Subject: Robot arm kit for schools

Hello,

We are a small laser-cutting shop and sell science kits to schools from our own catalogue. Teachers keep asking for something that shows hydraulics at work. We would like a wooden robot arm kit that pupils build themselves and then drive by hand with water, without batteries or motors. We expect to sell 2,000 a year.

The arm should turn, reach, lift and grip, each worked separately. It must pick a 20 g object off the table 400 mm from its turning axis, turn through at least 50 degrees, and open its pincer at least 80 mm at the tips. It should stay put when a pupil lets go of one control to use another, and it must not tip over, as it will stand loose on a desk. Pupils push hard: assume 40 N from a thumb with the arm blocked, and nothing may break.

Every piece has to lie flat in our carton, 320 x 220 mm inside. Built and filled, the arm should weigh no more than 500 g. It lives in a classroom, where some water will drip and be wiped up.

Pupils of twelve should manage the build with wood glue and scissors, and no drilling. Whatever holds the water should be an ordinary trade item, used as it comes.

Materials and bought parts should cost us under 6 euros a kit. We have no money for moulds, and two people who cut and pack, so there is no time for finishing pieces by hand.

Could you send us a design?

Kind regards

**Design reasoning**

## What a thumb and some water must do

Pushing is easy, but pulling is not. When a pupil draws a control back, it is air pressure that returns the working piston. A 12 mm bore has 113 mm², so the air gives at most 11.5 N. After piston drag I count on 8 N pulling and 15 N pushing. A 40 N thumb on a blocked arm makes 40 / 113 = 0.35 MPa, or 3.5 bar.

The worst pose is full reach with 20 g in the pincer:

- **Shoulder:** the load gives 0.2 N x 0.50 m = 0.10 N m. The arm's own weight adds an estimated 0.30 N m.
- **Elbow:** the load gives 0.06 N m, and forearm and pincer an estimated 0.08 N m.

## Layout: four plain syringes to move the arm, four to control it

Each motion gets one 5 ml working syringe and a like one on the base as its control, joined by its own tube. The ratio is one to one. No syringe is drilled or cut.

| Choice | Taken | Alternative | Why it loses |
|---|---|---|---|
| Cylinder | 12 mm bore | 9 mm bore | Air pressure gives 6.4 N before drag, and the elbow needs 5.6 N |
| Upper arm | Bent at a knee | Straight | With its pin 118 mm up a straight arm, only 62 mm is left for the shoulder syringe at full forward; closed, it needs 87 mm |
| Elbow syringe | Behind the elbow, lifting by suction | Ahead of it, lifting by push | It would fill the space into which the forearm drops |
| Swivel bearing | Post through two plates | One plate | 0.3 mm of play over 3 mm allows up to 0.1 rad of lean |
| Pincer | Two moving fingers | One moving finger | One tip travels about 55 mm, and 80 mm is asked |
| Board | 3 mm | 4 mm | A third more wood adds about 118 g and passes 500 g |

## Levers for shoulder, elbow and swivel

The shoulder syringe swings between two cheeks near the turret's front and pushes at the knee. Its lever is 55 to 61 mm, so 15 N gives at least 0.82 N m, which I rate at 0.75, against 0.40 N m needed. The 43 degrees of travel use 44.6 of the 48 mm stroke.

The elbow syringe swings at the knee and pulls the forearm's tail. Its lever is shortest, 25 mm, with the forearm fully raised: 8 N x 25 mm = 0.20 N m, against 0.14 N m needed. That is the tightest axis.

The swivel syringe lies flat on the deck and turns a 37 mm crank through 60 degrees. Its lever never falls below 31 mm, so suction gives 0.25 N m, which I rate at 0.21. I allow 0.12 N m for friction at full reach. The barrel must follow the crank's arc, so it swings in one clip and sways in the long hole of the next.

## A turret that must not nod

The turret turns on an 8 mm beech post glued into deck and sole. Its floor and its bridge both bear on the post, 20.5 mm apart between their middles. With 0.3 mm of play over 23.5 mm, outer face to outer face, it leans 0.7 degrees, or about 7 mm at the pincer.

The plates nest: upper arm within turret sides, forearm within upper arm, with 0.25 mm between moving faces. Flat axles, 9 x 3 mm, join them. An axle's corners turn in a 9.9 mm round hole in one link, while a slot keys it to the other.

## Gripping with a flat slider

The pincer syringe pushes a slider, and two 45 mm links turn the fingers on 32 mm levers. Pushing opens and suction shuts. Each tip then presses with 8 / 2 x 32 / 119 = 1.1 N. At a friction of 0.3 the two tips hold 0.6 N, and the load weighs 0.2 N.

## A wooden stop before a piston comes out

A pupil will push to the end, so stops must act before the plunger reaches the bead in its barrel. A toe on each upper-arm plate meets the turret's bridge. The forearm's tail and a spur meet a spacer in the upper arm. Lugs end the swivel's outward stroke and the pincer's opening. I estimate 18 MPa at the toe's root under 40 N, against some 25 MPa for the board, so the root has a round throat of 5 mm radius. With a stop at 13 degrees of backward lean, the shoulder's plunger would have only 1.3 mm left before the bead, which play in the pivots and slots can use up. The toe therefore meets the bridge 2 degrees sooner, at 11, which adds 55 x 0.035 = 1.9 mm, leaves 3.2 mm and costs a little backward lean.

## One board, one cut

At 2,000 a year without moulds, everything flat comes from one sheet thickness and leaves the laser finished. I take MDF in its moisture-resistant grade. Plain MDF costs less than birch plywood, though this grade has still to be priced against it. Fixed slots are 0.08 mm shorter than their tabs, for a push fit, and 0.2 mm wider than the board, for thickness scatter and glue.

| Pieces | Material | Process |
|---|---|---|
| Deck, rails, outrigger, sole, clips, keys, lugs | MDF, 3 mm | Laser |
| Turret, cradles, arm plates, spacers | MDF, 3 mm | Laser |
| Plunger forks, axles, wedges, discs, collars, washers | MDF, 3 mm | Laser |
| Palm, fingers, links, slider, staples | MDF, 3 mm | Laser |
| Swivel post 8 mm, crank pin 5 mm | Beech | Bought, cut and chamfered |
| 8 syringes, 5 ml | PP; five pistons of rubber, three of TPE | Bought |
| 4 tubes, 3 x 5 mm | Soft PVC | Bought |
| 1 pinch clamp for the shoulder's tube | Plastic | Bought |
| 4 cable ties, 2.5 x 100 mm | Nylon (PA66) | Bought |

On the three hinged axes a plunger's thumb disc sits in the T-slot of a flat fork, with a cable tie round its neck. Holes and slots are cut to one make of syringe, so the shop must keep to that make.

## Four loose tubes

The tubes lie loose, in bends of 15 mm radius or more. Those for elbow and pincer pass down through the deck in front of their control syringes' nozzles and come up again beside the turret. Holes at the nozzles are 6.3 mm, so that a working syringe goes in already filled, with its tube on.

## Order of building, and taking apart

1. Fill and bleed the working syringes, nozzle up.
2. Glue the base, with the outrigger's long end on the side away from the swivel's clips, then the post with its two lower collars. Slide in the base syringes and push a key behind each flange.
3. Close the turret round its cradle, set it on the post and add the top collar. Join the swivel plunger's fork to the crank pin, with washer and tie.
4. Close the upper arm, slide its yoke onto the shoulder plunger, and fit axle, wedge and tie.
5. Build forearm and pincer, and join them to the elbow in the same way.
6. Join the tubes to the control syringes, free of air, and hang the open pinch clamp on the shoulder's.

Axles, wedges and flange keys stay dry and come out again. The swivel's rod eye and the pincer's barrel sit behind glued pieces, so those two syringes are harder to change.

## Check against the brief

| Target | Verdict |
|---|---|
| 20 g from the table at 400 mm | Reach met, though only just at the near end: the pincer gets down to the table from about 397 to 450 mm out. Lift to be tested: the elbow has 0.20 N m by calculation against 0.14, but those 8 N need nearly a full vacuum behind the piston |
| Turn 50 degrees | Met: 60 |
| Open 80 mm at the tips | Met: about 110 mm |
| Stay put when released | To be tested. The shoulder plunger carries 6.7 N; piston drag and pivots hold an estimated 7.0 N. With slicker syringes a thumb must stay on it at full reach, so its tube has a bought pinch clamp, which the pupil closes before letting go |
| Not tip over | To be tested. With rails no longer than the deck, the centre of mass at full reach would be an estimated 7 mm inside the feet, and 3 mm without tubes and water. A jog can use that up, so the rails run 30 mm farther out in front. An outrigger across them reaches 41 mm past one rail, on the side to which the arm turns 37 degrees (it turns only 23 to the other), and so moves the edge of support beside the centre of mass some 30 mm out there too. The added 12 g bring the centre of mass 1 mm forward, which leaves 7 + 30 - 1 = 36 mm, and 32 mm without tubes and water |
| 40 N on a blocked arm | To be tested, toe first |
| Carton 320 x 220 mm | Met: the deck is 240 x 160 mm, and the longest piece, the upper-arm plate, about 280 mm |
| 500 g filled | Likely, but not shown. The pieces add up to about 400 g dry, and tubes and water to 60 g more, so 460 g in all, before glue and clamp. A board a tenth denser would take 35 of the 40 g left. To be weighed before release; if it is too heavy, deck and sole need larger openings |
| Drips in a classroom | To be tested: the MDF is uncoated, and drips swell its cut edges. The board is therefore a moisture-resistant grade, which costs more and at 3 mm still swells somewhat: wet its cut edges before ordering |
| Pupils of twelve, glue and scissors, no drilling | Met for the tools; whether pupils of twelve manage it is to be tested |
| Turn, reach, lift and grip worked separately | Met: a syringe pair and a tube for each |
| Water parts from the trade, used as they come | Met for the syringes; the tubes are only cut to length |
| Under 6 euros | Not costed. MDF, disposable syringes and a single laser cut serve it, but the moisture-resistant grade, the pinch clamp and the ready-cut rods raise the cost. Board and bought parts must be priced for 2,000 kits before release |
| No moulds, no hand finishing | Met for moulds and for every flat piece; two short rods would need sawing and a 0.3 mm chamfer at their ends, so both are bought cut and chamfered, for a little more money |

The fingers are loose too: play in their pivots lets a tip rock by an estimated 2 mm. The tips are 3 mm thick, so if both rock opposite ways they can miss each other. That stays open: the staples, drawn with 0.1 mm of play per layer, must be cut to the measured board, and the closed tips checked on a first kit.

design.py (build123d, millimetres) builds the pieces and their assembly, and ends with product, the parts list, where each made piece names the folder of its shop programs. Its other words: bodies: what moves as one, the first standing still; joins: how the copies of a body hold; joints: a tree, each at 0 in the pose drawn; stops: copies that meet at the end of a range; loops: pins that close a linkage; couples: gears, screws, belts and cables; cables: drawn only; order: each copy with the way it comes from, and how far; show: about six seconds of the product at work; yearly: how many are made in a year; spec: the ratings, loads, sizes and flows of such a product; drives: what moves each axis; tools: tool points with their payload. Part 1 of 2:

FILE: design.py
"""Wooden hydraulic robot arm kit: laser-cut MDF, eight syringes, four water-filled tubes."""
from math import acos, atan2, cos, degrees, dist, radians, sin

from build123d import *


# Board (moisture-resistant MDF) and fits
T = 3
GRIP = 0.08  # a fixed slot is this much shorter than its tab, whose round corners lead in
GLUE_GAP = 0.2  # and this much wider than the board, for a thick sheet and a drop of wood glue
EASE = 0.3  # a keyway, T-slot or bearing hole is this much larger than what it takes
PLAY = 0.25  # between plates that move past each other
END_PLAY = 0.4  # along a barrel
TAB = 20
SEAT = 0.1  # a hole for a glued pin is this much larger than the pin
PEG_W = 4  # a peg 4 x 3 sits in a round pivot hole
PIVOT_D = 5.4

# 5 ml syringe, one make for the whole kit, to which holes and slots are cut; x runs from the nozzle's root to the thumb disc
BORE, BARREL_D, CONE_L, BARREL_L = 12, 14, 2, 62
HUB_D, LUER_D, LUER_L, LUER_TAPER, PASSAGE_D = 5, 4, 7.5, 0.06, 2  # Luer slip cone, ISO 80369-7
FLANGE_T, FLANGE_D, FLANGE_W, WING_W = 1.5, 16, 24, 11
STROKE, PISTON_L, RIB_W, RIB_T, NECK_W, NECK_L = 48, 7, 11, 1.2, 9, 12
THUMB_D, THUMB_T, THUMB_X = 15, 2, 79.5  # the disc's outer face with the plunger right in
TUBE_D = 5  # PVC tube 3 x 5
HUB_HOLE = 6.3  # passes the tube where it is stretched over the nozzle, so that a syringe goes in filled and bled
TIE_W, TIE_T, TIE_HEAD_L, TIE_HEAD_W, TIE_HEAD_H = 2.5, 1, 5, 4.7, 3.6  # cable tie 2.5 x 100

# A plunger's end is a fork with a T-slot for the thumb disc and a tie round its neck; x from the disc's outer face
FORK_HALF, FORK_END, FORK_TIE_X = 11, -9.8, -6.4
YOKE_PEG_X, YOKE_BAR = 5, 9
EYE_X, EYE_R = 9, 6.5

# Behind a barrel's flange a key in the deck, or a lug in the palm, takes the pull
KEY_L, KEY_H, KEY_TAB, KEY_Y = 8, 14, 6, 9
LUG_L, LUG_H, LUG_Y = 10, 6, 8
FLANGE_BACK = BARREL_L + FLANGE_T + END_PLAY

# Base
DECK_L, DECK_W, DECK_R, DECK_Z = 240, 160, 12, 25
RAIL_L, RAIL_Y, RAIL_TAB_X, RAIL_R = 232, 69.5, 84, 2
RAIL_REACH, OUTRIGGER_X, OUTRIGGER_ENDS = 30, -138, (-80, 112)  # the rails run this much farther out in front, where the outrigger crosses them
CROSS_RAILS_X, CROSS_RAIL_TAB, CROSS_RAIL_FEET = (-44, 106), 8, 90
SOLE_Z, SOLE_OVER, SOLE_WINDOW, SOLE_WINDOW_AT = 1, 7, (48, 44), (0, 40)
CLIP_W, CLIP_H, CLIP_TAB, CLIP_AXIS = 21, 21, 18, 11
CLIP_HOLE = BARREL_D + END_PLAY  # a slip fit
CONTROL_PITCH, CONTROL_CLIPS_X = 30, (76, 104)
CONTROL_Y = [CONTROL_PITCH * (k - 1.5) for k in range(4)]
CONTROL_X = CONTROL_CLIPS_X[1] + T / 2 - BARREL_L
CONTROL_OUT = (5, 13, 32, 19)  # swivel, shoulder, pincer, elbow; each has the water to reach its stop
SWIVEL_RAM_X, SWIVEL_CLIPS_Y = 8, (-66, -38)
SWIVEL_SWAY, SWAY_PLAY = 1.5, 0.55  # the barrel swings in the first clip and sways in the second, with play at both faces of its flange
TUBE_HOLE_D = 9
TUBE_DOWN = [(18, y) for y in CONTROL_Y[2:]]
TUBE_UP = [(-18, 48), (-24, 58)]

# Swivel; in the turret, heights are from the top of the deck and x runs toward its rear
TURRET_X, SWIVEL_ANGLE, SWIVEL_RANGE = -60, 15, (-52, 8)
POST_X, POST_D, POST_L, COLLAR_D, TONGUE_R = 35, 8, 57.5, 14, 9
CRANK_R, CRANK_ANGLE, CRANK_ROOT, CRANK_THROAT = 37, 12, -8, (60, 3)
PIN_D, CRANK_PIN_L, WASHER_D = 5, 13, 14

# Inside half widths: each pair of plates runs inside the next
CHEEK_IN = 9.5
FORE_IN = 12.5
BOOM_IN = FORE_IN + T + PLAY
TURRET_IN = BOOM_IN + T + PLAY

# Turret
TURRET_FRONT, TURRET_REAR, TURRET_TOP = -49, 44, 59
FLOOR_Z, FLOOR_TAB_X, BRIDGE_Z, BRIDGE_L = 2 * T, 27, 26.5, 24
FRONT_W, FRONT_H, FRONT_Z, FRONT_TAB, FRONT_HOLE = 50, 47, 30, 28, 25
SHOULDER, SHOULDER_CRADLE, SHOULDER_RANGE = (23, 35), (-36, 51), (-32, 11)

# Flat axles, their wedges and the elbow's discs
AXLE_HEAD, HEAD_H = 26, 6
AXLE_W, AXLE_HOLE, AXLE_TIP = 9, 9.9, 4  # the shank's corners turn in the hole with 0.4 of play
AXLE_GRIP = 2 * (TURRET_IN + T + PLAY)
WEDGE_L, WEDGE_W, WEDGE_HEAD, WEDGE_DRAW, WEDGE_TAPER = 20, 4, 8, 4, 1 / 20  # it bites a little short of its head
DISC_D, DISC_HOLE, DISC_HOLE_AT = 30, 4, 9.5

# Upper arm, from the shoulder
ELBOW, ELBOW_KEY_ANGLE, ELBOW_RANGE = (-110, 223), 55, (-42, 8)
BOOM_END_R, KNEE_INSIDE, KNEE_OUTSIDE, KNEE_R = 10, (-9, 128), (27, 146), (25, 36)
KNEE_PIN, ELBOW_CRADLE = (6, 118), (-10, 154)
ARM_SPACER, KNEE_SPACER, STOP_SPACER = ((4, 44), 90), ((5, 135), 18), ((-68, 195), -36)
SPACER_L, TUBE_NOTCH_W, TUBE_NOTCH_L = 24, 14, 14
KNEE_PROUD = 1.5  # the knee spacer's tabs stand out of the plates
TOE_L, TOE_TIP, TOE_HEEL = 22, 5, (3, -23)  # as it lies against the turret's bridge
TOE_THROAT, TOE_THROAT_R = (-13.5, -4.5), 5  # rounds the toe's root, clear of the bridge's edge
STOP_NOSE = 21.9  # from the middle of the stop spacer toward the elbow

# Cradles
CHEEK_W, CHEEK_OVER, FLANGE_SLOT, TRUNNION_W, TRUNNION_TAB = 18, 5.2, 2.1, 21, 11
BARREL_X = T / 2 + 1  # the barrel's shoulder stands clear of the trunnion: its flange takes push and pull to the cheeks

# Forearm, from the elbow; x toward the tail
FORE_ANGLE = 17
TAIL_PIN, TAIL_R = (33, 14), 7.5
NOSE_X, NOSE_TOP, NOSE_BOTTOM = -127, 8.7, -7
FORE_BACK = [(12, 22, 60), (-18, 27, 60), (-72, 13.5, 80), (-104, NOSE_TOP, 30)]
FORE_HEEL = (16, -16)
SPUR_L, SPUR_ROOT, SPUR_TIP = 34, 16, 5  # from the elbow
SHORT_TAB, SHELF, SHELF_L = 17, (-27, -6), 22
CROSS_PEG, CROSS_TOP, CROSS_TAB = (-30.5, 9), 21, 10
PALM_TAB = (-101, 1)

# Pincer; x as on the forearm, y outward from its middle
LAYER = T + 0.1  # the staples' heels are cut to the measured board, so that the fingers can't rock past each other
PALM_Z = PALM_TAB[1]
FINGER_Z, LINK_Z, SLIDER_Z = (PALM_Z + k * LAYER for k in (1, 2, 3))
PALM_HALF, PALM_FRONT, PALM_REAR, PALM_R, PALM_TAIL = 52, -195, -134, 28, -80
PALM_HORN = [(-191, PALM_HALF, 10), (-219, 61, 5), (-223, 49, 5), (PALM_FRONT, 39, 3)]  # under the finger
NOTCH_HALF, NOTCH_X = 20, -171
FINGER_PIVOT, FINGER_DRIVE, LEVER_W = (-186, 44), (-181, 12), 18
FINGER_TIP, FINGER_HEEL = (-305, 9.3), (-280, 7.7)
FINGER_KNEE_IN, FINGER_KNEE_OUT, FINGER_KNEE_R = (-236, 49), (-243, 73), 18
FINGER_THROAT, FINGER_BACK = (-193, 33), 48.5
LINK_L, LINK_TAIL = 45, 5.5
SLIDER_PIN = (FINGER_DRIVE[0] + LINK_L, FINGER_DRIVE[1])
SLIDER_FRONT, SLIDER_REAR, SLIDER_W = -141.5, -108, 41
STAPLE_L, STAPLE_H = 22, 5
STAPLE_PITCH, STAPLE_HOLE = 16, 4.6  # the legs
PINCER_OUT, PINCER_RANGE = 7, (-2.4, 12)
PINCER_RAM_X, PINCER_RAM_Z = CROSS_PEG[0] - T / 2, PALM_Z + T / 2 + FLANGE_D / 2
BARREL_TIE_X = -88  # a tie holds the flange's rim down on the palm
PINCER_DISC_X = PINCER_RAM_X - THUMB_X - PINCER_OUT
# Two lugs for the flange, and one for the thumb disc at full opening
PALM_LUGS = [*((PINCER_RAM_X - FLANGE_BACK - LUG_L / 2, y) for y in (-LUG_Y, LUG_Y)), (PINCER_DISC_X - PINCER_RANGE[1] - LUG_L / 2, 0)]


def outline(corners):
    """A face through corners (x, y) or (x, y, radius), listed anticlockwise."""
    with BuildSketch(mode=Mode.PRIVATE) as face:
        Polygon(*[c[:2] for c in corners], align=None)
        for x, y, radius in (c for c in corners if len(c) == 3):
            fillet(face.vertices().sort_by_distance((x, y, 0))[0], radius)
    return face.sketch


def both_sides(corners):
    """The corners of one half, followed by their mirror images in the x axis."""
    return corners + [(c[0], -c[1], *c[2:]) for c in reversed(corners)]


def slot(length, angle=0, fit=(-GRIP, GLUE_GAP)):
    """A slot for a tab; the fit is along it and across it."""
    with BuildSketch(mode=Mode.PRIVATE) as face:
        Rectangle(length + fit[0], T + fit[1], rotation=angle)
    return face.sketch


def keyway(angle):
    """A slot that a flat axle slides through."""
    return slot(AXLE_W, angle, (EASE, EASE))


def polar(centre, radius, angle):
    return centre[0] + radius * cos(radians(angle)), centre[1] + radius * sin(radians(angle))


def turned(place, angle):
    """The place (x, y) or (x, y, radius), turned anticlockwise about the origin."""
    return (*tuple(Vector(place[:2]).rotate(Axis.Z, angle))[:2], *place[2:])


def heading(a, b):
    return degrees(atan2(b[1] - a[1], b[0] - a[0]))


def tangent(centre, radius, point, side):
    """Where a line from the point touches the circle."""
    return polar(centre, radius, heading(centre, point) + side * degrees(acos(radius / dist(centre, point))))


CRANK_AT = polar((POST_X, 0), CRANK_R, CRANK_ANGLE)
POST_AT = polar((TURRET_X, 0), POST_X, SWIVEL_ANGLE)
CRANK_NOW, CRANK_OUT = (polar(POST_AT, CRANK_R, SWIVEL_ANGLE + CRANK_ANGLE + swing) for swing in (0, SWIVEL_RANGE[1]))
SWIVEL_LUG = (CRANK_OUT[0], CRANK_OUT[1] + WASHER_D / 2 + LUG_L / 2)  # ends the swivel's outward stroke
SWIVEL_CRADLE = (SWIVEL_RAM_X, SWIVEL_CLIPS_Y[0])
SWIVEL_ROOT = SWIVEL_CLIPS_Y[1] - SWIVEL_CLIPS_Y[0] + T / 2 + SWAY_PLAY - BARREL_L  # of the nozzle, from the first clip
CONTROL_KEYS = [(CONTROL_X + FLANGE_BACK + KEY_L / 2, y + KEY_Y) for y in CONTROL_Y]
SWIVEL_KEY = (SWIVEL_RAM_X + KEY_Y, SWIVEL_CLIPS_Y[0] + SWIVEL_ROOT + BARREL_L + FLANGE_T + SWAY_PLAY + KEY_L / 2)
RAIL_H, RAIL_IN = DECK_Z - T, RAIL_Y - T / 2


# ---------------------------------------------------------------- base
def make_deck():
    with BuildPart() as deck:
        with BuildSketch():
            RectangleRounded(DECK_L, DECK_W, DECK_R)
            with GridLocations(2 * RAIL_TAB_X, 2 * RAIL_Y, 2, 2):
                add(slot(TAB), mode=Mode.SUBTRACT)
            with Locations([(x, y) for x in CONTROL_CLIPS_X for y in CONTROL_Y]):
                add(slot(CLIP_TAB, 90), mode=Mode.SUBTRACT)
            with Locations([(SWIVEL_RAM_X, y) for y in SWIVEL_CLIPS_Y]):
                add(slot(CLIP_TAB), mode=Mode.SUBTRACT)
            with Locations(CONTROL_KEYS):
                add(slot(KEY_TAB), mode=Mode.SUBTRACT)
            with Locations(SWIVEL_KEY):
                add(slot(KEY_TAB, 90), mode=Mode.SUBTRACT)
            with Locations(SWIVEL_LUG):
                add(slot(LUG_L - T, 90), mode=Mode.SUBTRACT)
            with Locations(POST_AT):
                Circle((POST_D + SEAT) / 2, mode=Mode.SUBTRACT)
            with Locations(TUBE_DOWN + TUBE_UP):
                Circle(TUBE_HOLE_D / 2, mode=Mode.SUBTRACT)
        extrude(amount=T / 2, both=True)
    return deck.part


def make_foot_rail():
    front, rear = -RAIL_L / 2 - RAIL_REACH, RAIL_L / 2
    with BuildPart() as rail:
        with BuildSketch():
            add(outline([(front, 0, RAIL_R), (rear, 0, RAIL_R), (rear, RAIL_H), (front, RAIL_H, RAIL_R)]))
            with Locations((-RAIL_TAB_X, RAIL_H), (RAIL_TAB_X, RAIL_H)):
                RectangleRounded(TAB, 2 * T, 0.5)
            with Locations([(x, RAIL_H) for x in (*CROSS_RAILS_X, OUTRIGGER_X)]):  # notches for the cross rails and the outrigger
                Rectangle(T + GLUE_GAP, 2 * CROSS_RAIL_TAB, mode=Mode.SUBTRACT)
        extrude(amount=T / 2, both=True)
    return rail.part


def make_cross_rail():  # two of them brace the foot rails and carry the sole
    foot, step = SOLE_Z + T, RAIL_H - CROSS_RAIL_TAB
    with BuildPart() as rail:
        with BuildSketch():
            add(outline([(-RAIL_IN, foot, 0.5), (RAIL_IN, foot, 0.5), (RAIL_IN, step), (RAIL_IN + T, step), (RAIL_IN + T, RAIL_H),
                         (-RAIL_IN - T, RAIL_H), (-RAIL_IN - T, step), (-RAIL_IN, step)]))
            with Locations((0, foot)), GridLocations(CROSS_RAIL_FEET, 0, 2, 1):
                RectangleRounded(TAB, 2 * T, 0.5)
        extrude(amount=T / 2, both=True)
    return rail.part


def make_outrigger():  # keeps the arm from tipping on the side to which it turns farther
    near, far = OUTRIGGER_ENDS
    with BuildPart() as outrigger:
        with BuildSketch():
            add(outline([(near, 0, RAIL_R), (far, 0, RAIL_R), (far, RAIL_H, 8), (near, RAIL_H, RAIL_R)]))
            with GridLocations(2 * RAIL_Y, 0, 2, 1):  # straddles the foot rails
                Rectangle(T + GLUE_GAP, 2 * (RAIL_H - CROSS_RAIL_TAB), mode=Mode.SUBTRACT)
        extrude(amount=T / 2, both=True)
    return outrigger.part


def make_sole():  # the base's floor, which holds the foot of the swivel post
    front, rear = CROSS_RAILS_X[0] - SOLE_OVER, CROSS_RAILS_X[1] + SOLE_OVER
    with BuildPart() as sole:
        with BuildSketch():
            add(outline(both_sides([(rear, RAIL_IN - PLAY, 2), (front, RAIL_IN - PLAY, 2)])))
            with Locations([(x, 0) for x in CROSS_RAILS_X]), GridLocations(0, CROSS_RAIL_FEET, 1, 2):
                add(slot(TAB, 90), mode=Mode.SUBTRACT)
            with Locations(POST_AT):
                Circle((POST_D + SEAT) / 2, mode=Mode.SUBTRACT)
            with Locations(SOLE_WINDOW_AT):  # the two tubes under the deck are threaded through here
                RectangleRounded(*SOLE_WINDOW, 10, mode=Mode.SUBTRACT)
        extrude(amount=T / 2, both=True)
    return sole.part


def barrel_clip(sway):
    half = CLIP_W / 2 + sway
    with BuildPart() as clip:
        with BuildSketch():
            add(outline([(-half, 0), (half, 0), (half, CLIP_H, 4), (-half, CLIP_H, 4)]))
            RectangleRounded(CLIP_TAB, 2 * T, 0.5)
            with Locations((0, CLIP_AXIS)):
                if sway:
                    SlotCenterToCenter(2 * sway, CLIP_HOLE, mode=Mode.SUBTRACT)
                else:
                    Circle(CLIP_HOLE / 2, mode=Mode.SUBTRACT)
        extrude(amount=T / 2, both=True)
    return clip.part


def make_syringe_clip():
    return barrel_clip(0)


def make_sway_clip():  # its long hole lets the swivel's barrel follow the crank's arc
    return barrel_clip(SWIVEL_SWAY)


def make_flange_key():  # pushed in dry after its syringe, and pulled to let it out
    half = KEY_L / 2
    with BuildPart() as key:
        with BuildSketch():
            add(outline([(-half, 0), (half, 0), (half, KEY_H, 1), (-half, KEY_H, 4)]))
            RectangleRounded(KEY_TAB, 4 * T, 1)
        extrude(amount=T / 2, both=True)
    return key.part


def make_stop_lug():  # its square end takes the load
    half = LUG_L / 2
    with BuildPart() as lug:
        with BuildSketch():
            add(outline([(-half, 0), (half, 0), (half, LUG_H), (-half, LUG_H, 3)]))
            RectangleRounded(LUG_L - T, 2 * T, 0.5)
        extrude(amount=T / 2, both=True)
    return lug.part


# ---------------------------------------------------------------- swivel
def rod(diameter, length):  # bought cut and chamfered
    with BuildPart() as pin:
        Cylinder(diameter / 2, length)
        chamfer(pin.edges().filter_by(GeomType.CIRCLE), 0.3)
    return pin.part


def ring(outside, pin):
    with BuildPart() as washer:
        with BuildSketch():
            Circle(outside / 2)
            Circle((pin + SEAT) / 2, mode=Mode.SUBTRACT)
        extrude(amount=T / 2, both=True)
    return washer.part


def make_swivel_post():  # stands in deck and sole; the turret's floor and bridge turn on it and take the arm's tilt
    return rod(POST_D, POST_L)


def make_post_collar():  # two carry the turret, and one keeps it on with 1 mm to spare
    return ring(COLLAR_D, POST_D)


def make_crank_pin():
    return rod(PIN_D, CRANK_PIN_L)


def make_crank_washer():  # one deepens the crank pin's seat, one keeps the rod eye on
    return ring(WASHER_D, PIN_D)


# ---------------------------------------------------------------- plunger ends
def thumb_slot(fit):
    """A T-slot for a thumb disc whose outer face is at x = 0; it passes the plunger's neck toward -x."""
    with BuildSketch(mode=Mode.PRIVATE) as face:
        Rectangle(THUMB_T + fit, THUMB_D + fit, align=(Align.MAX, Align.CENTER))
        Rectangle(NECK_L, NECK_W + 2 * PLAY, align=(Align.MAX, Align.CENTER))
    return face.sketch


def fork(head):
    """A plunger's end, with the corners of one half of its head. The T-slot takes push and pull, and a tie in the notches keeps the neck in it."""
    with BuildSketch(mode=Mode.PRIVATE) as face:
        add(outline(both_sides([*head, (FORK_END, FORK_HALF, 1)])))
        add(thumb_slot(EASE), mode=Mode.SUBTRACT)
        with Locations((FORK_TIE_X, 0)), GridLocations(0, 2 * FORK_HALF, 1, 2):
            Rectangle(TIE_W + EASE, 2 * TIE_T, mode=Mode.SUBTRACT)
    return face.sketch


def make_rod_eye():  # joins the swivel's plunger to the crank pin, in line with it
    with BuildPart() as eye:
        with BuildSketch():
            corner = (T, FORK_HALF)
            add(fork([tangent((EYE_X, 0), EYE_R, corner, -1), (*corner, 3)]))
            with Locations((EYE_X, 0)):
                Circle(EYE_R)
                Circle((PIN_D + EASE) / 2, mode=Mode.SUBTRACT)
        extrude(amount=T / 2, both=True)
    return eye.part


def yoke(wall):  # its pegs turn in the plates at +-wall
    with BuildPart() as end:
        with BuildSketch():
            add(fork([(YOKE_BAR, wall - PLAY, 1), (0, wall - PLAY), (-THUMB_T - 1, FORK_HALF)]))
            with Locations((YOKE_PEG_X, 0)):
                RectangleRounded(PEG_W, 2 * (wall + T), 0.5)
        extrude(amount=T / 2, both=True)
    return end.part


def make_knee_yoke():
    return yoke(BOOM_IN)


def make_tail_yoke():
    return yoke(FORE_IN)


# ---------------------------------------------------------------- axles
def make_axle():
    """A flat pin: the head bears at x = 0 and the wedge at x = AXLE_GRIP."""
    with BuildPart() as strip:
        with BuildSketch():
            add(outline(both_sides([(AXLE_GRIP + T + AXLE_TIP, AXLE_W / 2, 1.5), (0, AXLE_W / 2), (0, AXLE_HEAD / 2, 1), (-HEAD_H, AXLE_HEAD / 2, 4)])))
            with Locations((AXLE_GRIP + T / 2, 0)):
                add(slot(WEDGE_W, 90), mode=Mode.SUBTRACT)
        extrude(amount=T / 2, both=True)
    return strip.part


def make_wedge():  # a cotter that keeps an axle in without clamping the joint
    root = (WEDGE_W + WEDGE_TAPER * WEDGE_DRAW) / 2
    with BuildPart() as wedge:
        with BuildSketch():
            add(outline(both_sides([(WEDGE_L, root - WEDGE_TAPER * WEDGE_L / 2, 1), (0, root), (0, WEDGE_HEAD / 2), (-WEDGE_W, WEDGE_HEAD / 2, 2)])))
        extrude(amount=T / 2, both=True)
    return wedge.part


# ---------------------------------------------------------------- turret
def make_turret_floor():
    corner, r = (TURRET_REAR, TURRET_IN), WASHER_D / 2
    with BuildPart() as floor:
        with BuildSketch():
            add(outline([(TURRET_FRONT, -TURRET_IN), (TURRET_REAR, -TURRET_IN, 2), (TURRET_REAR, CRANK_ROOT, 6), (*CRANK_THROAT, 6),
                         tangent(CRANK_AT, r, CRANK_THROAT, 1), tangent(CRANK_AT, r, corner, -1), corner, (TURRET_FRONT, TURRET_IN)]))
            with GridLocations(2 * FLOOR_TAB_X, 0, 2, 1):
                RectangleRounded(TAB, 2 * (TURRET_IN + T), 0.5)
            with Locations((POST_X, 0)):
                Circle((POST_D + EASE) / 2, mode=Mode.SUBTRACT)
            with Locations(CRANK_AT):
                Circle(r)
                Circle((PIN_D + SEAT) / 2, mode=Mode.SUBTRACT)
        extrude(amount=T / 2, both=True)
    return floor.part


def make_turret_bridge():  # its tongue is the swivel's upper bearing
    half = BRIDGE_L / 2
    with BuildPart() as bridge:
        with BuildSketch():
            add(outline(both_sides([(POST_X, TONGUE_R), (half, TONGUE_R, 3), (half, TURRET_IN), (-half, TURRET_IN)])))
            RectangleRounded(TAB, 2 * (TURRET_IN + T), 0.5)
            with Locations((POST_X, 0)):
                Circle(TONGUE_R)
                Circle((POST_D + EASE) / 2, mode=Mode.SUBTRACT)
        extrude(amount=T / 2, both=True)
    return bridge.part


def make_turret_side():
    with BuildPart() as side:
        with BuildSketch():
            add(outline([(TURRET_FRONT, T, 2), (TURRET_REAR, T, 4), (TURRET_REAR, TURRET_TOP, 7), (TURRET_FRONT, TURRET_TOP, 7)]))
            with Locations((TURRET_FRONT, FRONT_Z)):
                RectangleRounded(2 * T, FRONT_TAB, 0.5)
            with Locations((-FLOOR_TAB_X, FLOOR_Z + T / 2), (FLOOR_TAB_X, FLOOR_Z + T / 2), (0, BRIDGE_Z + T / 2)):
                add(slot(TAB), mode=Mode.SUBTRACT)
            with Locations(SHOULDER):
                Circle(AXLE_HOLE / 2, mode=Mode.SUBTRACT)
            with Locations(SHOULDER_CRADLE):
                Circle(PIVOT_D / 2, mode=Mode.SUBTRACT)
        extrude(amount=T / 2, both=True)
    return side.part


def make_turret_front():
    with BuildPart() as front:
        with BuildSketch():
            RectangleRounded(FRONT_W, FRONT_H, 7)
            Circle(FRONT_HOLE / 2, mode=Mode.SUBTRACT)
            with GridLocations(2 * TURRET_IN + T, 0, 2, 1):
                add(slot(FRONT_TAB, 90), mode=Mode.SUBTRACT)
        extrude(amount=T / 2, both=True)
    return front.part


# ---------------------------------------------------------------- cradles
def make_cradle_cheek():  # the pair springs apart to let a barrel out
    flange_top = BARREL_X + BARREL_L + FLANGE_SLOT
    length = CHEEK_W / 2 + flange_top + CHEEK_OVER
    with BuildPart() as cheek:
        with BuildSketch():
            with Locations((length / 2 - CHEEK_W / 2, 0)):
                RectangleRounded(length, CHEEK_W, 7)
            add(slot(TRUNNION_TAB, 90), mode=Mode.SUBTRACT)
            with Locations((flange_top - FLANGE_SLOT / 2, 0)):
                Rectangle(FLANGE_SLOT, WING_W + EASE, mode=Mode.SUBTRACT)
        extrude(amount=T / 2, both=True)
    return cheek.part


def trunnion(wall):  # guides a barrel's hub; its pegs turn in the plates at +-wall
    with BuildPart() as collar:
        with BuildSketch():
            Rectangle(TRUNNION_W, 2 * CHEEK_IN)
            RectangleRounded(TRUNNION_TAB, 2 * (wall - PLAY), 0.5)
            Rectangle(PEG_W, 2 * (wall + T))
            Circle(HUB_HOLE / 2, mode=Mode.SUBTRACT)
        extrude(amount=T / 2, both=True)
    return collar.part


def make_shoulder_trunnion():
    return trunnion(TURRET_IN)


def make_elbow_trunnion():
    return trunnion(BOOM_IN)


# ---------------------------------------------------------------- upper arm
def make_boomerang_plate():
    foot, under = (0, 0), BRIDGE_Z - SHOULDER[1]
    toe = [(-BOOM_END_R, 0), (-BOOM_END_R, under, 1), (-TOE_L, under, 1), (-TOE_L, under - TOE_TIP, 2), (*TOE_HEEL, 10), tangent(foot, BOOM_END_R, TOE_HEEL, 1)]
    with BuildPart() as plate:
        with BuildSketch():
            add(outline([tangent(foot, BOOM_END_R, KNEE_OUTSIDE, -1), (*KNEE_OUTSIDE, KNEE_R[1]), tangent(ELBOW, BOOM_END_R, KNEE_OUTSIDE, 1),
                         tangent(ELBOW, BOOM_END_R, KNEE_INSIDE, -1), (*KNEE_INSIDE, KNEE_R[0]), tangent(foot, BOOM_END_R, KNEE_INSIDE, 1)]))
            add(outline([turned(corner, SHOULDER_RANGE[1]) for corner in toe]))  # meets the turret's bridge before the plunger is right out
            with Locations(foot, ELBOW):
                Circle(BOOM_END_R)
            with Locations(turned(TOE_THROAT, SHOULDER_RANGE[1])):
                Circle(TOE_THROAT_R, mode=Mode.SUBTRACT)
            for place, angle in (foot, 90), (ELBOW, ELBOW_KEY_ANGLE):
                with Locations(place):
                    add(keyway(angle), mode=Mode.SUBTRACT)
            for place, angle in ARM_SPACER, KNEE_SPACER, STOP_SPACER:
                with Locations(place):
                    add(slot(TAB, angle), mode=Mode.SUBTRACT)
            with Locations(KNEE_PIN, ELBOW_CRADLE):
                Circle(PIVOT_D / 2, mode=Mode.SUBTRACT)
        extrude(amount=T / 2, both=True)
    return plate.part


def make_arm_spacer():
    with BuildPart() as spacer:
        with BuildSketch():
            Rectangle(SPACER_L, 2 * BOOM_IN)
            RectangleRounded(TAB, 2 * (BOOM_IN + T), 0.5)
        extrude(amount=T / 2, both=True)
    return spacer.part


def make_stop_spacer():  # the forearm's tail meets its nose from above, and the spur from below
    with BuildPart() as spacer:
        add(make_arm_spacer())
        with BuildSketch():
            Rectangle(STOP_NOSE, 2 * BOOM_IN, align=(Align.MAX, Align.CENTER))
        extrude(amount=T / 2, both=True)
    return spacer.part


def make_knee_spacer():
    with BuildPart() as spacer:
        add(make_arm_spacer())
        with BuildSketch():
            RectangleRounded(TAB, 2 * (BOOM_IN + T + KNEE_PROUD), 0.5)
        extrude(amount=T / 2, both=True)
        with BuildSketch(), Locations((-SPACER_L / 2, 0)):  # passes the elbow tube
            RectangleRounded(2 * TUBE_NOTCH_L, TUBE_NOTCH_W, TUBE_D)
        extrude(amount=T / 2, both=True, mode=Mode.SUBTRACT)
    return spacer.part


def make_elbow_disc():
    with BuildPart() as disc:
        with BuildSketch():
            Circle(DISC_D / 2)
            add(keyway(0), mode=Mode.SUBTRACT)
            with GridLocations(0, 2 * DISC_HOLE_AT, 1, 2):
                Circle(DISC_HOLE / 2, mode=Mode.SUBTRACT)
        extrude(amount=T / 2, both=True)
    return disc.part


# ---------------------------------------------------------------- forearm
def make_forearm_plate():
    (x, y), slope = STOP_SPACER
    under = turned((x - ELBOW[0], y - ELBOW[1]), -slope)[1] - T / 2  # the stop spacer's underside, from the elbow
    spur = [(0, under), (0, under - SPUR_ROOT), (SPUR_L, under - SPUR_TIP, 3), (SPUR_L, under, 1)]
    with BuildPart() as plate:
        with BuildSketch():
            add(outline([(NOSE_X, NOSE_BOTTOM, 8), (*FORE_HEEL, 12), tangent(TAIL_PIN, TAIL_R, FORE_HEEL, 1),
                         tangent(TAIL_PIN, TAIL_R, FORE_BACK[0][:2], -1), *FORE_BACK, (NOSE_X, NOSE_TOP, 4)]))
            add(outline([turned(corner, slope - FORE_ANGLE - ELBOW_RANGE[1]) for corner in spur]))  # ends the forearm's fall
            with Locations(TAIL_PIN):
                Circle(TAIL_R)
            Circle(AXLE_HOLE / 2, mode=Mode.SUBTRACT)
            with Locations(TAIL_PIN, CROSS_PEG):
                Circle(PIVOT_D / 2, mode=Mode.SUBTRACT)
            with Locations(SHELF, PALM_TAB):
                add(slot(SHORT_TAB), mode=Mode.SUBTRACT)
        extrude(amount=T / 2, both=True)
    return plate.part


def make_forearm_shelf():
    with BuildPart() as shelf:
        with BuildSketch():
            Rectangle(SHELF_L, 2 * FORE_IN)
            RectangleRounded(SHORT_TAB, 2 * (FORE_IN + T), 0.5)
            with Locations((CROSS_PEG[0] - SHELF[0], 0)):  # takes the cross plate's foot
                add(slot(CROSS_TAB, 90), mode=Mode.SUBTRACT)
        extrude(amount=T / 2, both=True)
    return shelf.part


def make_cross_plate():
    foot = SHELF[1] + T / 2
    with BuildPart() as plate:
        with BuildSketch():
            add(outline(both_sides([(CROSS_TOP, FORE_IN, 4), (foot, FORE_IN)])))
            with Locations((foot, 0)):
                RectangleRounded(2 * T, CROSS_TAB, 0.5)
            with Locations((CROSS_PEG[1], 0)):
                Rectangle(PEG_W, 2 * (FORE_IN + T))
            with Locations((PINCER_RAM_Z, 0)):
                Circle(HUB_HOLE / 2, mode=Mode.SUBTRACT)
        extrude(amount=T / 2, both=True)
    return plate.part


# ---------------------------------------------------------------- pincer
def staple_slots(angle):
    """For a staple: an easy hole for the pivot leg, and along the angle a slot for the leg that is glued."""
    with BuildSketch(mode=Mode.PRIVATE) as face:
        add(slot(T, angle, (GLUE_GAP, GLUE_GAP)))
        with Locations(polar((0, 0), STAPLE_PITCH, angle)):
            add(slot(T, angle))
    return face.sketch


def make_palm():
    with BuildPart() as palm:
        with BuildSketch():
            add(outline(both_sides([(PALM_TAIL, FORE_IN, 2), (PALM_REAR, FORE_IN, 2), (PALM_REAR, PALM_HALF, PALM_R), *PALM_HORN,
                                    (PALM_FRONT, NOTCH_HALF, 8), (NOTCH_X, NOTCH_HALF, 4)])))
            with Locations((PALM_TAB[0], 0)):
                RectangleRounded(SHORT_TAB, 2 * (FORE_IN + T), 0.5)
            with Locations((FINGER_PIVOT[0], 0)), GridLocations(0, 2 * FINGER_PIVOT[1], 1, 2):
                add(staple_slots(0), mode=Mode.SUBTRACT)
            with Locations(PALM_LUGS):
                add(slot(LUG_L - T), mode=Mode.SUBTRACT)
            with Locations((BARREL_TIE_X, 0)), GridLocations(0, 2 * FORE_IN, 1, 2):
                Rectangle(TIE_W + 1, 2 * FORE_IN - BARREL_D, mode=Mode.SUBTRACT)
        extrude(amount=T / 2, both=True)
    return palm.part


def make_finger():
    x, y = FINGER_DRIVE
    front, rear = x - LEVER_W / 2, x + LEVER_W / 2
    with BuildPart() as finger:
        with BuildSketch():
            add(outline([(rear, y), (rear, FINGER_BACK, 8), (*FINGER_KNEE_OUT, FINGER_KNEE_R), (*FINGER_TIP, 1.5), (*FINGER_HEEL, 5),
                         (*FINGER_KNEE_IN, FINGER_KNEE_R), (*FINGER_THROAT, 6), (front, y + LEVER_W / 2, 20), (front, y)]))
            with Locations(FINGER_DRIVE):
                Circle(LEVER_W / 2)
                add(staple_slots(90), mode=Mode.SUBTRACT)
            with Locations(FINGER_PIVOT):
                Circle(STAPLE_HOLE / 2, mode=Mode.SUBTRACT)
        extrude(amount=T / 2, both=True)
    return finger.part


def make_pincer_link():
    half = LEVER_W / 2
    with BuildPart() as link:
        with BuildSketch():
            add(outline(both_sides([(LINK_L + LINK_TAIL, half, 5), (0, half)])))
            Circle(half)
            Circle(STAPLE_HOLE / 2, mode=Mode.SUBTRACT)
            with Locations((LINK_L, 0)):
                add(staple_slots(180), mode=Mode.SUBTRACT)
        extrude(amount=T / 2, both=True)
    return link.part


def make_slider():
    with BuildPart() as slider:
        with BuildSketch():
            add(outline(both_sides([(SLIDER_REAR, SLIDER_W / 2, 7), (SLIDER_FRONT, SLIDER_W / 2, 6)])))
            with Locations(Location((PINCER_DISC_X, 0), 180)):
                add(thumb_slot(-GRIP), mode=Mode.SUBTRACT)
            with Locations((SLIDER_PIN[0], 0)), GridLocations(0, 2 * SLIDER_PIN[1], 1, 2):
                Circle(STAPLE_HOLE / 2, mode=Mode.SUBTRACT)
        extrude(amount=T / 2, both=True)
    return slider.part


def make_pivot_staple():
    """The upper plate turns on the leg at x = 0, which stays dry. The staple is pushed home to its heel; then a drop of glue from below fixes the other leg."""
    middle, leg = STAPLE_PITCH / 2, 2 * LAYER
    with BuildPart() as staple:
        with BuildSketch():
            left, right = middle - STAPLE_L / 2, middle + STAPLE_L / 2
            add(outline([(left, 0), (STAPLE_PITCH, 0), (STAPLE_PITCH, T - leg), (right, T - leg), (right, STAPLE_H, 3), (left, STAPLE_H, 3)]))
            with Locations((middle, (T - leg) / 2)), GridLocations(STAPLE_PITCH, 0, 2, 1):
                RectangleRounded(T, leg + T, 0.4)
        extrude(amount=T / 2, both=True)
    return staple.part


# ---------------------------------------------------------------- bought syringe and tie
def make_barrel():
    tip, bead = -T - LUER_L, CONE_L + PISTON_L + RIB_T + STROKE
    with BuildPart() as barrel:
        with BuildSketch():
            Polygon((tip, 0), (BARREL_L, 0), (BARREL_L, BARREL_D / 2), (CONE_L - 0.5, BARREL_D / 2), (0, HUB_D), (0, HUB_D / 2), (-T, HUB_D / 2),
                    (-T, (LUER_D + LUER_TAPER * LUER_L) / 2), (tip, LUER_D / 2), align=None)
        revolve(axis=Axis.X)
        with BuildSketch(Plane.YZ.offset(BARREL_L)):
            Circle(FLANGE_D / 2)
            RectangleRounded(FLANGE_W, WING_W, 1.5)
        extrude(amount=FLANGE_T)
        with BuildSketch():  # the bore, with the bead that keeps the plunger in
            Polygon((tip, 0), (BARREL_L + FLANGE_T, 0), (BARREL_L + FLANGE_T, BORE / 2), (bead + 1, BORE / 2), (bead, RIB_W / 2 + 0.1), (bead, BORE / 2),
                    (CONE_L, BORE / 2), (CONE_L, PASSAGE_D / 2), (tip, PASSAGE_D / 2), align=None)
        revolve(axis=Axis.X, mode=Mode.SUBTRACT)
    return barrel.part


def make_plunger():
    head, thumb = CONE_L + PISTON_L, THUMB_X - THUMB_T
    with BuildPart() as stem:
        for plane in Plane.XY, Plane.XZ:
            with BuildSketch(plane):
                Polygon(*both_sides([(thumb, NECK_W / 2), (thumb - NECK_L, NECK_W / 2), (thumb - 1.5 * NECK_L, RIB_W / 2), (head, RIB_W / 2)]), align=None)
            extrude(amount=RIB_T / 2, both=True)
        for x, diameter, thickness in (head, BORE - 0.2, RIB_T), (thumb, THUMB_D, THUMB_T):
            with BuildSketch(Plane.YZ.offset(x)):
                Circle(diameter / 2)
            extrude(amount=thickness)
    return stem.part


def make_piston():
    lip, back = 2, CONE_L + PISTON_L
    with BuildPart() as piston:
        with BuildSketch():
            Polygon((CONE_L, 0), (back, 0), (back, BORE / 2), (back - lip, BORE / 2), (CONE_L + PISTON_L / 2, BORE / 2 - 0.7),
                    (CONE_L + lip, BORE / 2), (CONE_L, BORE / 2), align=None)
        revolve(axis=Axis.X)
    return piston.part


def tie_round(bundle, head_at):
    """A tie drawn tight round the bundle, which runs along x; its head stands at the place given, with the tail cut flush."""
    with BuildPart() as tie:
        with BuildSketch(Plane.YZ):
            add(bundle)
            offset(amount=TIE_T)
            add(bundle, mode=Mode.SUBTRACT)
        extrude(amount=TIE_W / 2, both=True)
        with BuildSketch(Plane.YZ), Locations(head_at):
            RectangleRounded(TIE_HEAD_L, TIE_HEAD_H, 0.4, align=(Align.CENTER, Align.MIN))
        extrude(amount=TIE_HEAD_W / 2, both=True)
    return tie.part


def make_cable_tie():  # round a fork and the ribs of the plunger's neck
    side, rib = (FORK_HALF - TIE_T, T / 2), (RIB_T / 2, NECK_W / 2)
    bundle = outline(both_sides([side, rib, (-rib[0], rib[1]), (-side[0], side[1])]))
    slope = heading(rib, side)
    return tie_round(bundle, Location(polar(polar(rib, dist(rib, side) / 2, slope), TIE_T / 2, slope + 90), slope))


def make_barrel_tie():  # round the pincer's barrel and the palm's tail
    depth = PINCER_RAM_Z - PALM_Z + T / 2
    with BuildSketch(mode=Mode.PRIVATE) as bundle:
        Circle(BARREL_D / 2)
        Rectangle(BARREL_D, depth, align=(Align.CENTER, Align.MAX))
    return tie_round(bundle.sketch, Location((0, -depth - TIE_T / 2), 180))


# ---------------------------------------------------------------- where the links stand
DECK = Pos(0, 0, DECK_Z)
TURRET = DECK * Pos(TURRET_X, 0) * Rot(0, 0, SWIVEL_ANGLE)
ARM = TURRET * Rot(90, 0, 0)  # the arm's plane: y up, z toward the near side
BOOM = ARM * Pos(*SHOULDER)
FORE = BOOM * Pos(*ELBOW) * Rot(0, 0, FORE_ANGLE)
HAND = FORE * Rot(-90, 0, 0)  # the pincer's plane: z up


def across(place, angle=0):
    """Square to the plane that it is set in, with x along the angle."""
    return Pos(*place) * Rot(0, 0, angle) * Rot(90, 0, 0)


def pair(inside):
    """The near and the far plate of a link."""
    return [Pos(0, 0, side * (inside + T / 2)) for side in (1, -1)]


def point(frame, *xyz):
    return list((frame * Pos(*xyz)).position)


def way(frame, *xyz):
    return list(Vector(point(frame, *xyz)) - frame.position)


KNEE_AT = tuple(Vector(SHOULDER) + Vector(KNEE_PIN))[:2]
TAIL_AT = tuple(Vector(ELBOW) + Vector(TAIL_PIN).rotate(Axis.Z, FORE_ANGLE))[:2]
SHOULDER_LINE = ARM * Pos(*SHOULDER_CRADLE) * Rot(0, 0, heading(SHOULDER_CRADLE, KNEE_AT))
ELBOW_LINE = BOOM * Pos(*ELBOW_CRADLE) * Rot(0, 0, heading(ELBOW_CRADLE, TAIL_AT))
SWIVEL_LINE = DECK * Pos(*SWIVEL_CRADLE, CLIP_AXIS) * Rot(0, 0, heading(SWIVEL_CRADLE, CRANK_NOW))
SHOULDER_OUT = dist(SHOULDER_CRADLE, KNEE_AT) - BARREL_X - THUMB_X - YOKE_PEG_X
ELBOW_OUT = dist(ELBOW_CRADLE, TAIL_AT) - BARREL_X - THUMB_X - YOKE_PEG_X
SWIVEL_OUT = dist(SWIVEL_CRADLE, CRANK_NOW) - SWIVEL_ROOT - THUMB_X - EYE_X

CONTROLS = [DECK * Pos(CONTROL_X, y, CLIP_AXIS) for y in CONTROL_Y]
SWIVEL_RAM = SWIVEL_LINE * Pos(SWIVEL_ROOT, 0)
SHOULDER_RAM = SHOULDER_LINE * across((BARREL_X, 0))
ELBOW_RAM = ELBOW_LINE * across((BARREL_X, 0))
PINCER_RAM = FORE * across((PINCER_RAM_X, PINCER_RAM_Z), 180)
BASE_RAMS = [*CONTROLS, SWIVEL_RAM]
BASE_PLUNGERS = [place * Pos(out, 0) for place, out in zip(BASE_RAMS, [*CONTROL_OUT, SWIVEL_OUT])]
CRADLE_PLUNGERS = [SHOULDER_RAM * Pos(SHOULDER_OUT, 0), ELBOW_RAM * Pos(ELBOW_OUT, 0)]
PINCER_PLUNGER = PINCER_RAM * Pos(PINCER_OUT, 0)
FORKS = [place * Pos(THUMB_X, 0) for place in (BASE_PLUNGERS[4], *CRADLE_PLUNGERS)]
AXLES = [place * Pos(0, 0, AXLE_GRIP / 2) * Rot(0, 90, 0) for place in (BOOM, BOOM * Pos(*ELBOW) * Rot(0, 0, ELBOW_KEY_ANGLE - 90))]
SIDES = (-1, 1)  # near, far


def staple_at(place, side, lower, angle):
    return HAND * Pos(0, 0, lower - T / 2 + 2 * LAYER) * across((place[0], side * place[1]), angle)

if __name__ == "__main__":
    rail, cross_rail, clip, key, lug = make_foot_rail(), make_cross_rail(), make_syringe_clip(), make_flange_key(), make_stop_lug()
    collar, washer, axle, wedge, disc = make_post_collar(), make_crank_washer(), make_axle(), make_wedge(), make_elbow_disc()
    turret_side, cheek, boomerang, forearm = make_turret_side(), make_cradle_cheek(), make_boomerang_plate(), make_forearm_plate()
    finger, link, staple = make_finger(), make_pincer_link(), make_pivot_staple()
    barrel, stem, piston, tie = make_barrel(), make_plunger(), make_piston(), make_cable_tie()
    assembly = Compound(children=[
        DECK * Pos(0, 0, -T / 2) * make_deck(),  # Deck-1
        *[across((0, side * RAIL_Y)) * rail for side in SIDES],  # Foot rail
        *[across((x, 0), 90) * cross_rail for x in CROSS_RAILS_X],  # Cross rail
        across((OUTRIGGER_X, 0), 90) * make_outrigger(),  # Outrigger-1
        Pos(0, 0, SOLE_Z + T / 2) * make_sole(),  # Sole-1
        *[DECK * across((x, y), 90) * clip for y in CONTROL_Y for x in CONTROL_CLIPS_X],  # Syringe clip
        DECK * across(SWIVEL_CRADLE) * clip,  # Syringe clip-9
        DECK * across((SWIVEL_RAM_X, SWIVEL_CLIPS_Y[1])) * make_sway_clip(),  # Sway clip-1
        *[DECK * across(place, 180) * key for place in CONTROL_KEYS],  # Flange key
        DECK * across(SWIVEL_KEY, -90) * key,  # Flange key-5
        DECK * across(SWIVEL_LUG, -90) * lug,  # Stop lug-1
        Pos(*POST_AT, SOLE_Z + POST_L / 2) * make_swivel_post(),  # Swivel post-1
        *[Pos(*POST_AT, top - T / 2) * collar for top in (DECK_Z + T, DECK_Z + FLOOR_Z, SOLE_Z + POST_L)],  # Post collar
        TURRET * Pos(*CRANK_AT, FLOOR_Z - T + CRANK_PIN_L / 2) * make_crank_pin(),  # Crank pin-1
        *[TURRET * Pos(*CRANK_AT, top - T / 2) * washer for top in (FLOOR_Z, FLOOR_Z - T + CRANK_PIN_L)],  # Crank washer
        FORKS[0] * make_rod_eye(),  # Rod eye-1
        FORKS[1] * make_knee_yoke(),  # Knee yoke-1
        FORKS[2] * make_tail_yoke(),  # Tail yoke-1
        *[place * Pos(FORK_TIE_X, 0) * tie for place in FORKS],  # Cable tie
        TURRET * Pos(0, 0, FLOOR_Z + T / 2) * make_turret_floor(),  # Turret floor-1
        TURRET * Pos(0, 0, BRIDGE_Z + T / 2) * make_turret_bridge(),  # Turret bridge-1
        *[ARM * place * turret_side for place in pair(TURRET_IN)],  # Turret side
        TURRET * Pos(0, 0, FRONT_Z) * across((TURRET_FRONT - T / 2, 0), 90) * make_turret_front(),  # Turret front-1
        *[line * place * cheek for line in (SHOULDER_LINE, ELBOW_LINE) for place in pair(CHEEK_IN)],  # Cradle cheek
        SHOULDER_LINE * across((0, 0), 90) * make_shoulder_trunnion(),  # Shoulder trunnion-1
        ELBOW_LINE * across((0, 0), 90) * make_elbow_trunnion(),  # Elbow trunnion-1
        *[BOOM * place * boomerang for place in pair(BOOM_IN)],  # Boomerang plate
        BOOM * across(*ARM_SPACER) * make_arm_spacer(),  # Arm spacer-1
        BOOM * across(*STOP_SPACER) * make_stop_spacer(),  # Stop spacer-1
        BOOM * across(*KNEE_SPACER) * make_knee_spacer(),  # Knee spacer-1
        *[place * axle for place in AXLES],  # Axle
        *[place * Pos(AXLE_GRIP + T / 2, 0, T / 2 + WEDGE_DRAW) * Rot(0, 90, 0) * wedge for place in AXLES],  # Wedge
        *[BOOM * Pos(*ELBOW) * Rot(0, 0, ELBOW_KEY_ANGLE) * place * disc for place in pair(BOOM_IN + T)],  # Elbow disc
        *[FORE * place * forearm for place in pair(FORE_IN)],  # Forearm plate
        FORE * across(SHELF) * make_forearm_shelf(),  # Forearm shelf-1
        FORE * across((CROSS_PEG[0], 0), 90) * make_cross_plate(),  # Cross plate-1
        HAND * Pos(0, 0, PALM_Z) * make_palm(),  # Palm-1
        *[HAND * Pos(0, 0, PALM_Z + T / 2) * across(place) * lug for place in PALM_LUGS],  # Stop lug
        *[HAND * Pos(0, 0, FINGER_Z) * Rot(roll, 0, 0) * finger for roll in (180, 0)],  # Finger
        *[HAND * Pos(FINGER_DRIVE[0], side * FINGER_DRIVE[1], LINK_Z) * link for side in SIDES],  # Pincer link
        HAND * Pos(0, 0, SLIDER_Z) * make_slider(),  # Slider-1
        *[staple_at(FINGER_PIVOT, side, PALM_Z, 0) * staple for side in SIDES],  # Pivot staple
        *[staple_at(FINGER_DRIVE, side, FINGER_Z, side * 90) * staple for side in SIDES],  # Pivot staple
        *[staple_at(SLIDER_PIN, side, LINK_Z, 180) * staple for side in SIDES],  # Pivot staple
        HAND * Pos(BARREL_TIE_X, 0, PINCER_RAM_Z) * make_barrel_tie(),  # Barrel tie-1
        *[place * barrel for place in (*BASE_RAMS, PINCER_RAM, SHOULDER_RAM, ELBOW_RAM)],  # Barrel
        *[place * stem for place in (*BASE_PLUNGERS, PINCER_PLUNGER, *CRADLE_PLUNGERS)],  # Plunger
        *[place * piston for place in BASE_PLUNGERS],  # Piston
        *[place * piston for place in CRADLE_PLUNGERS],  # White piston
        PINCER_PLUNGER * piston,  # Teal piston-1
    ])


# ---------------------------------------------------------------- the product
def copies(piece, *numbers):
    return [f"{piece}-{n}" for n in numbers]


def joined(how, these, those):
    return [[a, b, how] for a in these for b in those]


def stations(route):
    return [[body, point(frame, *place), list(Vector(way(frame, *along)).normalized())] for body, frame, place, along in route]


def tube(name):
    """A PVC tube 3 x 5, pushed over the nozzle at each end."""
    control, (holder, working, _) = CONTROLS[CIRCUITS.index(name)], CYLINDERS[name]
    route = [("base", control, (-T, 0, 0), (-1, 0, 0)), ("base", control, (-T - LUER_L, 0, 0), (-1, 0, 0)), *TUBE_ROUTES[name],
             (holder, working, (-T - LUER_L, 0, 0), (1, 0, 0)), (holder, working, (-T, 0, 0), (1, 0, 0))]
    return {"d": TUBE_D, "finish": "clear", "through": stations(route)}


def water(name):
    """The column of water inside a tube, from the control piston's face to the working piston's."""
    n, (_, working, out) = CIRCUITS.index(name), CYLINDERS[name]
    ends = stations([(f"{name} control", CONTROLS[n], (CONE_L + CONTROL_OUT[n], 0, 0), (-1, 0, 0)), (f"{name} ram", working, (CONE_L + out, 0, 0), (1, 0, 0))])
    return {"d": PASSAGE_D, "finish": "clear", "through": [ends[0], *tube(name)["through"], ends[1]]}


def put(names, direction, travel):
    return {"put": names, "from": list(direction), "travel": travel}


def tied(name):
    return {"put": [name], "in_place": "tied"}


def cradle_steps(name, trunnion_copy, syringe, ram, cheeks):
    return {"group": name, "steps": [{"put": [trunnion_copy]}, put(syringe, way(ram, 1, 0, 0), 15), put(cheeks[:1], NEAR, 15), put(cheeks[1:], FAR, 15)]}


UP, DOWN = (0, 0, 1), (0, 0, -1)
NEAR, FAR, FORWARD, ABOVE = way(ARM, 0, 0, 1), way(ARM, 0, 0, -1), way(ARM, -1, 0, 0), way(HAND, 0, 0, 1)
MDF_PIECES = ["Deck", "Foot rail", "Cross rail", "Outrigger", "Sole", "Syringe clip", "Sway clip", "Flange key", "Stop lug", "Post collar", "Crank washer", "Rod eye", "Knee yoke",
              "Tail yoke", "Turret floor", "Turret bridge", "Turret side", "Turret front", "Cradle cheek", "Shoulder trunnion", "Elbow trunnion", "Boomerang plate",
              "Arm spacer", "Stop spacer", "Knee spacer", "Axle", "Wedge", "Elbow disc", "Forearm plate", "Forearm shelf", "Cross plate", "Palm", "Finger",
              "Pincer link", "Slider", "Pivot staple"]
TIE = {"bought": "cable tie 2.5 x 100, nylon, 80 N", "material": "pa66", "finish": "white plastic", "grams": 0.3, "flexible": True}
SYRINGE = "disposable syringe 5 ml, central Luer slip, barrel 14.0, thumb disc 15 x 2, as a water cylinder 12 x 48"
CIRCUITS = ("swivel", "shoulder", "pincer", "elbow")
WORKING = {"swivel": ["Barrel-5", "Plunger-5", "Piston-5"], "pincer": ["Barrel-6", "Plunger-6", "Teal piston-1"],
           "shoulder": ["Barrel-7", "Plunger-7", "White piston-1"], "elbow": ["Barrel-8", "Plunger-8", "White piston-2"]}
CYLINDERS = {"swivel": ("swivel barrel", SWIVEL_RAM, SWIVEL_OUT), "shoulder": ("shoulder cradle", SHOULDER_RAM, SHOULDER_OUT),
             "pincer": ("forearm", PINCER_RAM, PINCER_OUT), "elbow": ("elbow cradle", ELBOW_RAM, ELBOW_OUT)}
TUBE_ROUTES = {  # body, frame, place, direction. The tubes lie loose, with bends of 15 or more
    "swivel": [("base", DECK, (8, -45.5, 25), (-0.75, -0.1, 0.7)), ("base", DECK, (-41, -60, 26), (-0.9, -0.4, -0.15)),
               ("base", DECK, (-80, -100, 21), (-0.35, -0.9, -0.1)), ("base", DECK, (-76, -148, 15), (0.7, -0.7, -0.1)),
               ("base", DECK, (-23, -157, 11), (0.9, 0.4, 0))],
    "shoulder": [("base", DECK, (19.5, -15.5, 15.5), (-0.8, -0.05, 0.6)), ("base", DECK, (10.5, -17, 30.5), (-0.15, -0.1, 1)),
                 ("base", DECK, (24.5, -14.5, 61), (0.75, 0.4, 0.55)), ("base", DECK, (37.5, 22, 74), (-0.15, 0.95, -0.2)),
                 ("base", DECK, (19, 42, 58.5), (-0.75, 0, -0.65)), ("turret", TURRET, (58, 14, 29), (-0.7, -0.3, -0.6)),
                 ("turret", TURRET, (POST_X, 10.5, 18), (-1, 0, -0.2)), ("turret", TURRET, (0, 10, 15), (-1, 0, 0)),
                 ("shoulder cradle", TURRET, (-39.5, 4.5, 19.5), (-0.6, -0.3, 0.7)),
                 ("shoulder cradle", TURRET, (-44, 1, 31), (-0.05, -0.2, 1))],
    "pincer": [("base", DECK, (22.3, CONTROL_Y[2], 6.6), (-0.7, 0, -0.7)), ("base", DECK, (*TUBE_DOWN[0], -T / 2), (-0.2, 0, -1)),
               ("base", DECK, (3, 27, -20), (-0.72, 0.68, -0.1)), ("base", DECK, (*TUBE_UP[0], -T / 2), (-0.2, 0.2, 0.95)),
               ("turret", TURRET, (14, 43, 62), (-0.65, -0.05, 0.8)), ("upper arm", TURRET, (-68, 40, 158), (-0.6, -0.05, 0.8)),
               ("forearm", TURRET, (-118, 28, 266), (-0.25, -0.15, 0.95)), ("forearm", TURRET, (-125.5, 16.5, 332), (0.65, -0.25, 0.7)),
               ("forearm", TURRET, (-92, 5, 338), (0.85, -0.3, -0.45)), ("forearm", TURRET, (-76.5, -0.5, 298), (-0.3, 0.1, -0.95))],
    "elbow": [("base", DECK, (22.3, CONTROL_Y[3], 6.6), (-0.7, 0, -0.7)), ("base", DECK, (*TUBE_DOWN[1], -T / 2), (-0.2, 0, -1)),
              ("base", DECK, (-3, 51, -19), (-0.92, 0.38, 0)), ("base", DECK, (*TUBE_UP[1], -T / 2), (-0.25, 0, 0.95)),
              ("turret", TURRET, (10, 50, 50), (-0.75, -0.05, 0.7)), ("upper arm", TURRET, (-39.5, 31, 123), (-0.55, 0, 0.8)),
              ("upper arm", TURRET, (-51, 22, 170.5), (0.45, 0.1, 0.85)), ("upper arm", TURRET, (-35.5, 23.5, 181.5), (1, 0.1, 0.15)),
              ("upper arm", TURRET, (-20.5, 29.5, 179), (0.7, 0.55, -0.45)), ("upper arm", TURRET, (2, 27.5, 156.5), (0.45, -0.7, -0.6)),
              ("upper arm", TURRET, (15.5, 9, 154.5), (0.65, -0.65, 0.45)), ("upper arm", TURRET, (22.5, 1.5, 166.5), (0.15, -0.25, 0.95))],
}
PUSH, PULL, STALL = 15, 8, 40  # newtons at a working plunger, net of friction; a stall is a thumb's full force on a blocked arm
# Rated N m at the shortest lever, peak at the longest, degrees a second. Swivel and elbow are rated by suction; the shoulder lifts by pushing.
TORQUES = {"swivel": (0.21, 0.5, 45), "shoulder": (0.75, 0.9, 35), "elbow": (0.2, 0.52, 40)}
SPACER_COPIES = ["Arm spacer-1", "Stop spacer-1", "Knee spacer-1"]
DECK_FITTINGS = [*copies("Syringe clip", *range(1, 10)), "Sway clip-1"]
TURRET_CROSS = ["Turret floor-1", "Turret bridge-1", "Turret front-1"]
PALM_FITTINGS = [*copies("Stop lug", 2, 3, 4), *copies("Pivot staple", 1, 2)]

product = {
    "name": "Wooden hydraulic robot arm kit",
    "yearly": 2000,
    "pieces": {
        **{name: {"folder": name.lower().replace(" ", "_"), "material": "MDF", "finish": "MDF"} for name in MDF_PIECES},
        "Crank pin": {"folder": "crank_pin", "material": "beech", "finish": "beech"},
        "Swivel post": {"folder": "swivel_post", "material": "beech", "finish": "beech"},
        "Barrel": {"bought": SYRINGE, "material": "PP", "finish": "clear", "grams": 2.6},
        "Plunger": {"bought": SYRINGE, "material": "PP", "finish": "white plastic", "grams": 1.9},
        "Piston": {"bought": SYRINGE, "material": "rubber", "finish": "black rubber", "grams": 0.6},
        "White piston": {"bought": SYRINGE, "material": "TPE", "finish": "white plastic", "grams": 0.6},
        "Teal piston": {"bought": SYRINGE, "material": "TPE", "finish": "#6fc7c0 plastic", "grams": 0.6},
        "Cable tie": TIE,
        "Barrel tie": TIE,
    },
    "bodies": {
        "base": ["Deck-1"],
        **{f"{name} control": [f"Plunger-{n}", f"Piston-{n}"] for n, name in enumerate(CIRCUITS, 1)},
        "swivel barrel": ["Barrel-5"],
        "swivel ram": [*WORKING["swivel"][1:], "Rod eye-1", "Cable tie-1"],
        "turret": [*TURRET_CROSS, *copies("Turret side", 1, 2), "Crank pin-1", *copies("Crank washer", 1, 2)],
        "shoulder cradle": ["Shoulder trunnion-1", *copies("Cradle cheek", 1, 2), "Barrel-7"],
        "shoulder ram": [*WORKING["shoulder"][1:], "Knee yoke-1", "Cable tie-2"],
        "upper arm": [*copies("Boomerang plate", 1, 2), *SPACER_COPIES, *copies("Axle", 1, 2), *copies("Wedge", 1, 2), *copies("Elbow disc", 1, 2)],
        "elbow cradle": ["Elbow trunnion-1", *copies("Cradle cheek", 3, 4), "Barrel-8"],
        "elbow ram": [*WORKING["elbow"][1:], "Tail yoke-1", "Cable tie-3"],
        "forearm": [*copies("Forearm plate", 1, 2), "Forearm shelf-1", "Cross plate-1", "Palm-1", *PALM_FITTINGS, "Barrel-6", "Barrel tie-1"],
        "pincer ram": [*WORKING["pincer"][1:], "Slider-1"],
        "near finger": ["Finger-1", "Pivot staple-3"], "far finger": ["Finger-2", "Pivot staple-4"],
        "near link": ["Pincer link-1", "Pivot staple-5"], "far link": ["Pincer link-2", "Pivot staple-6"],
    },
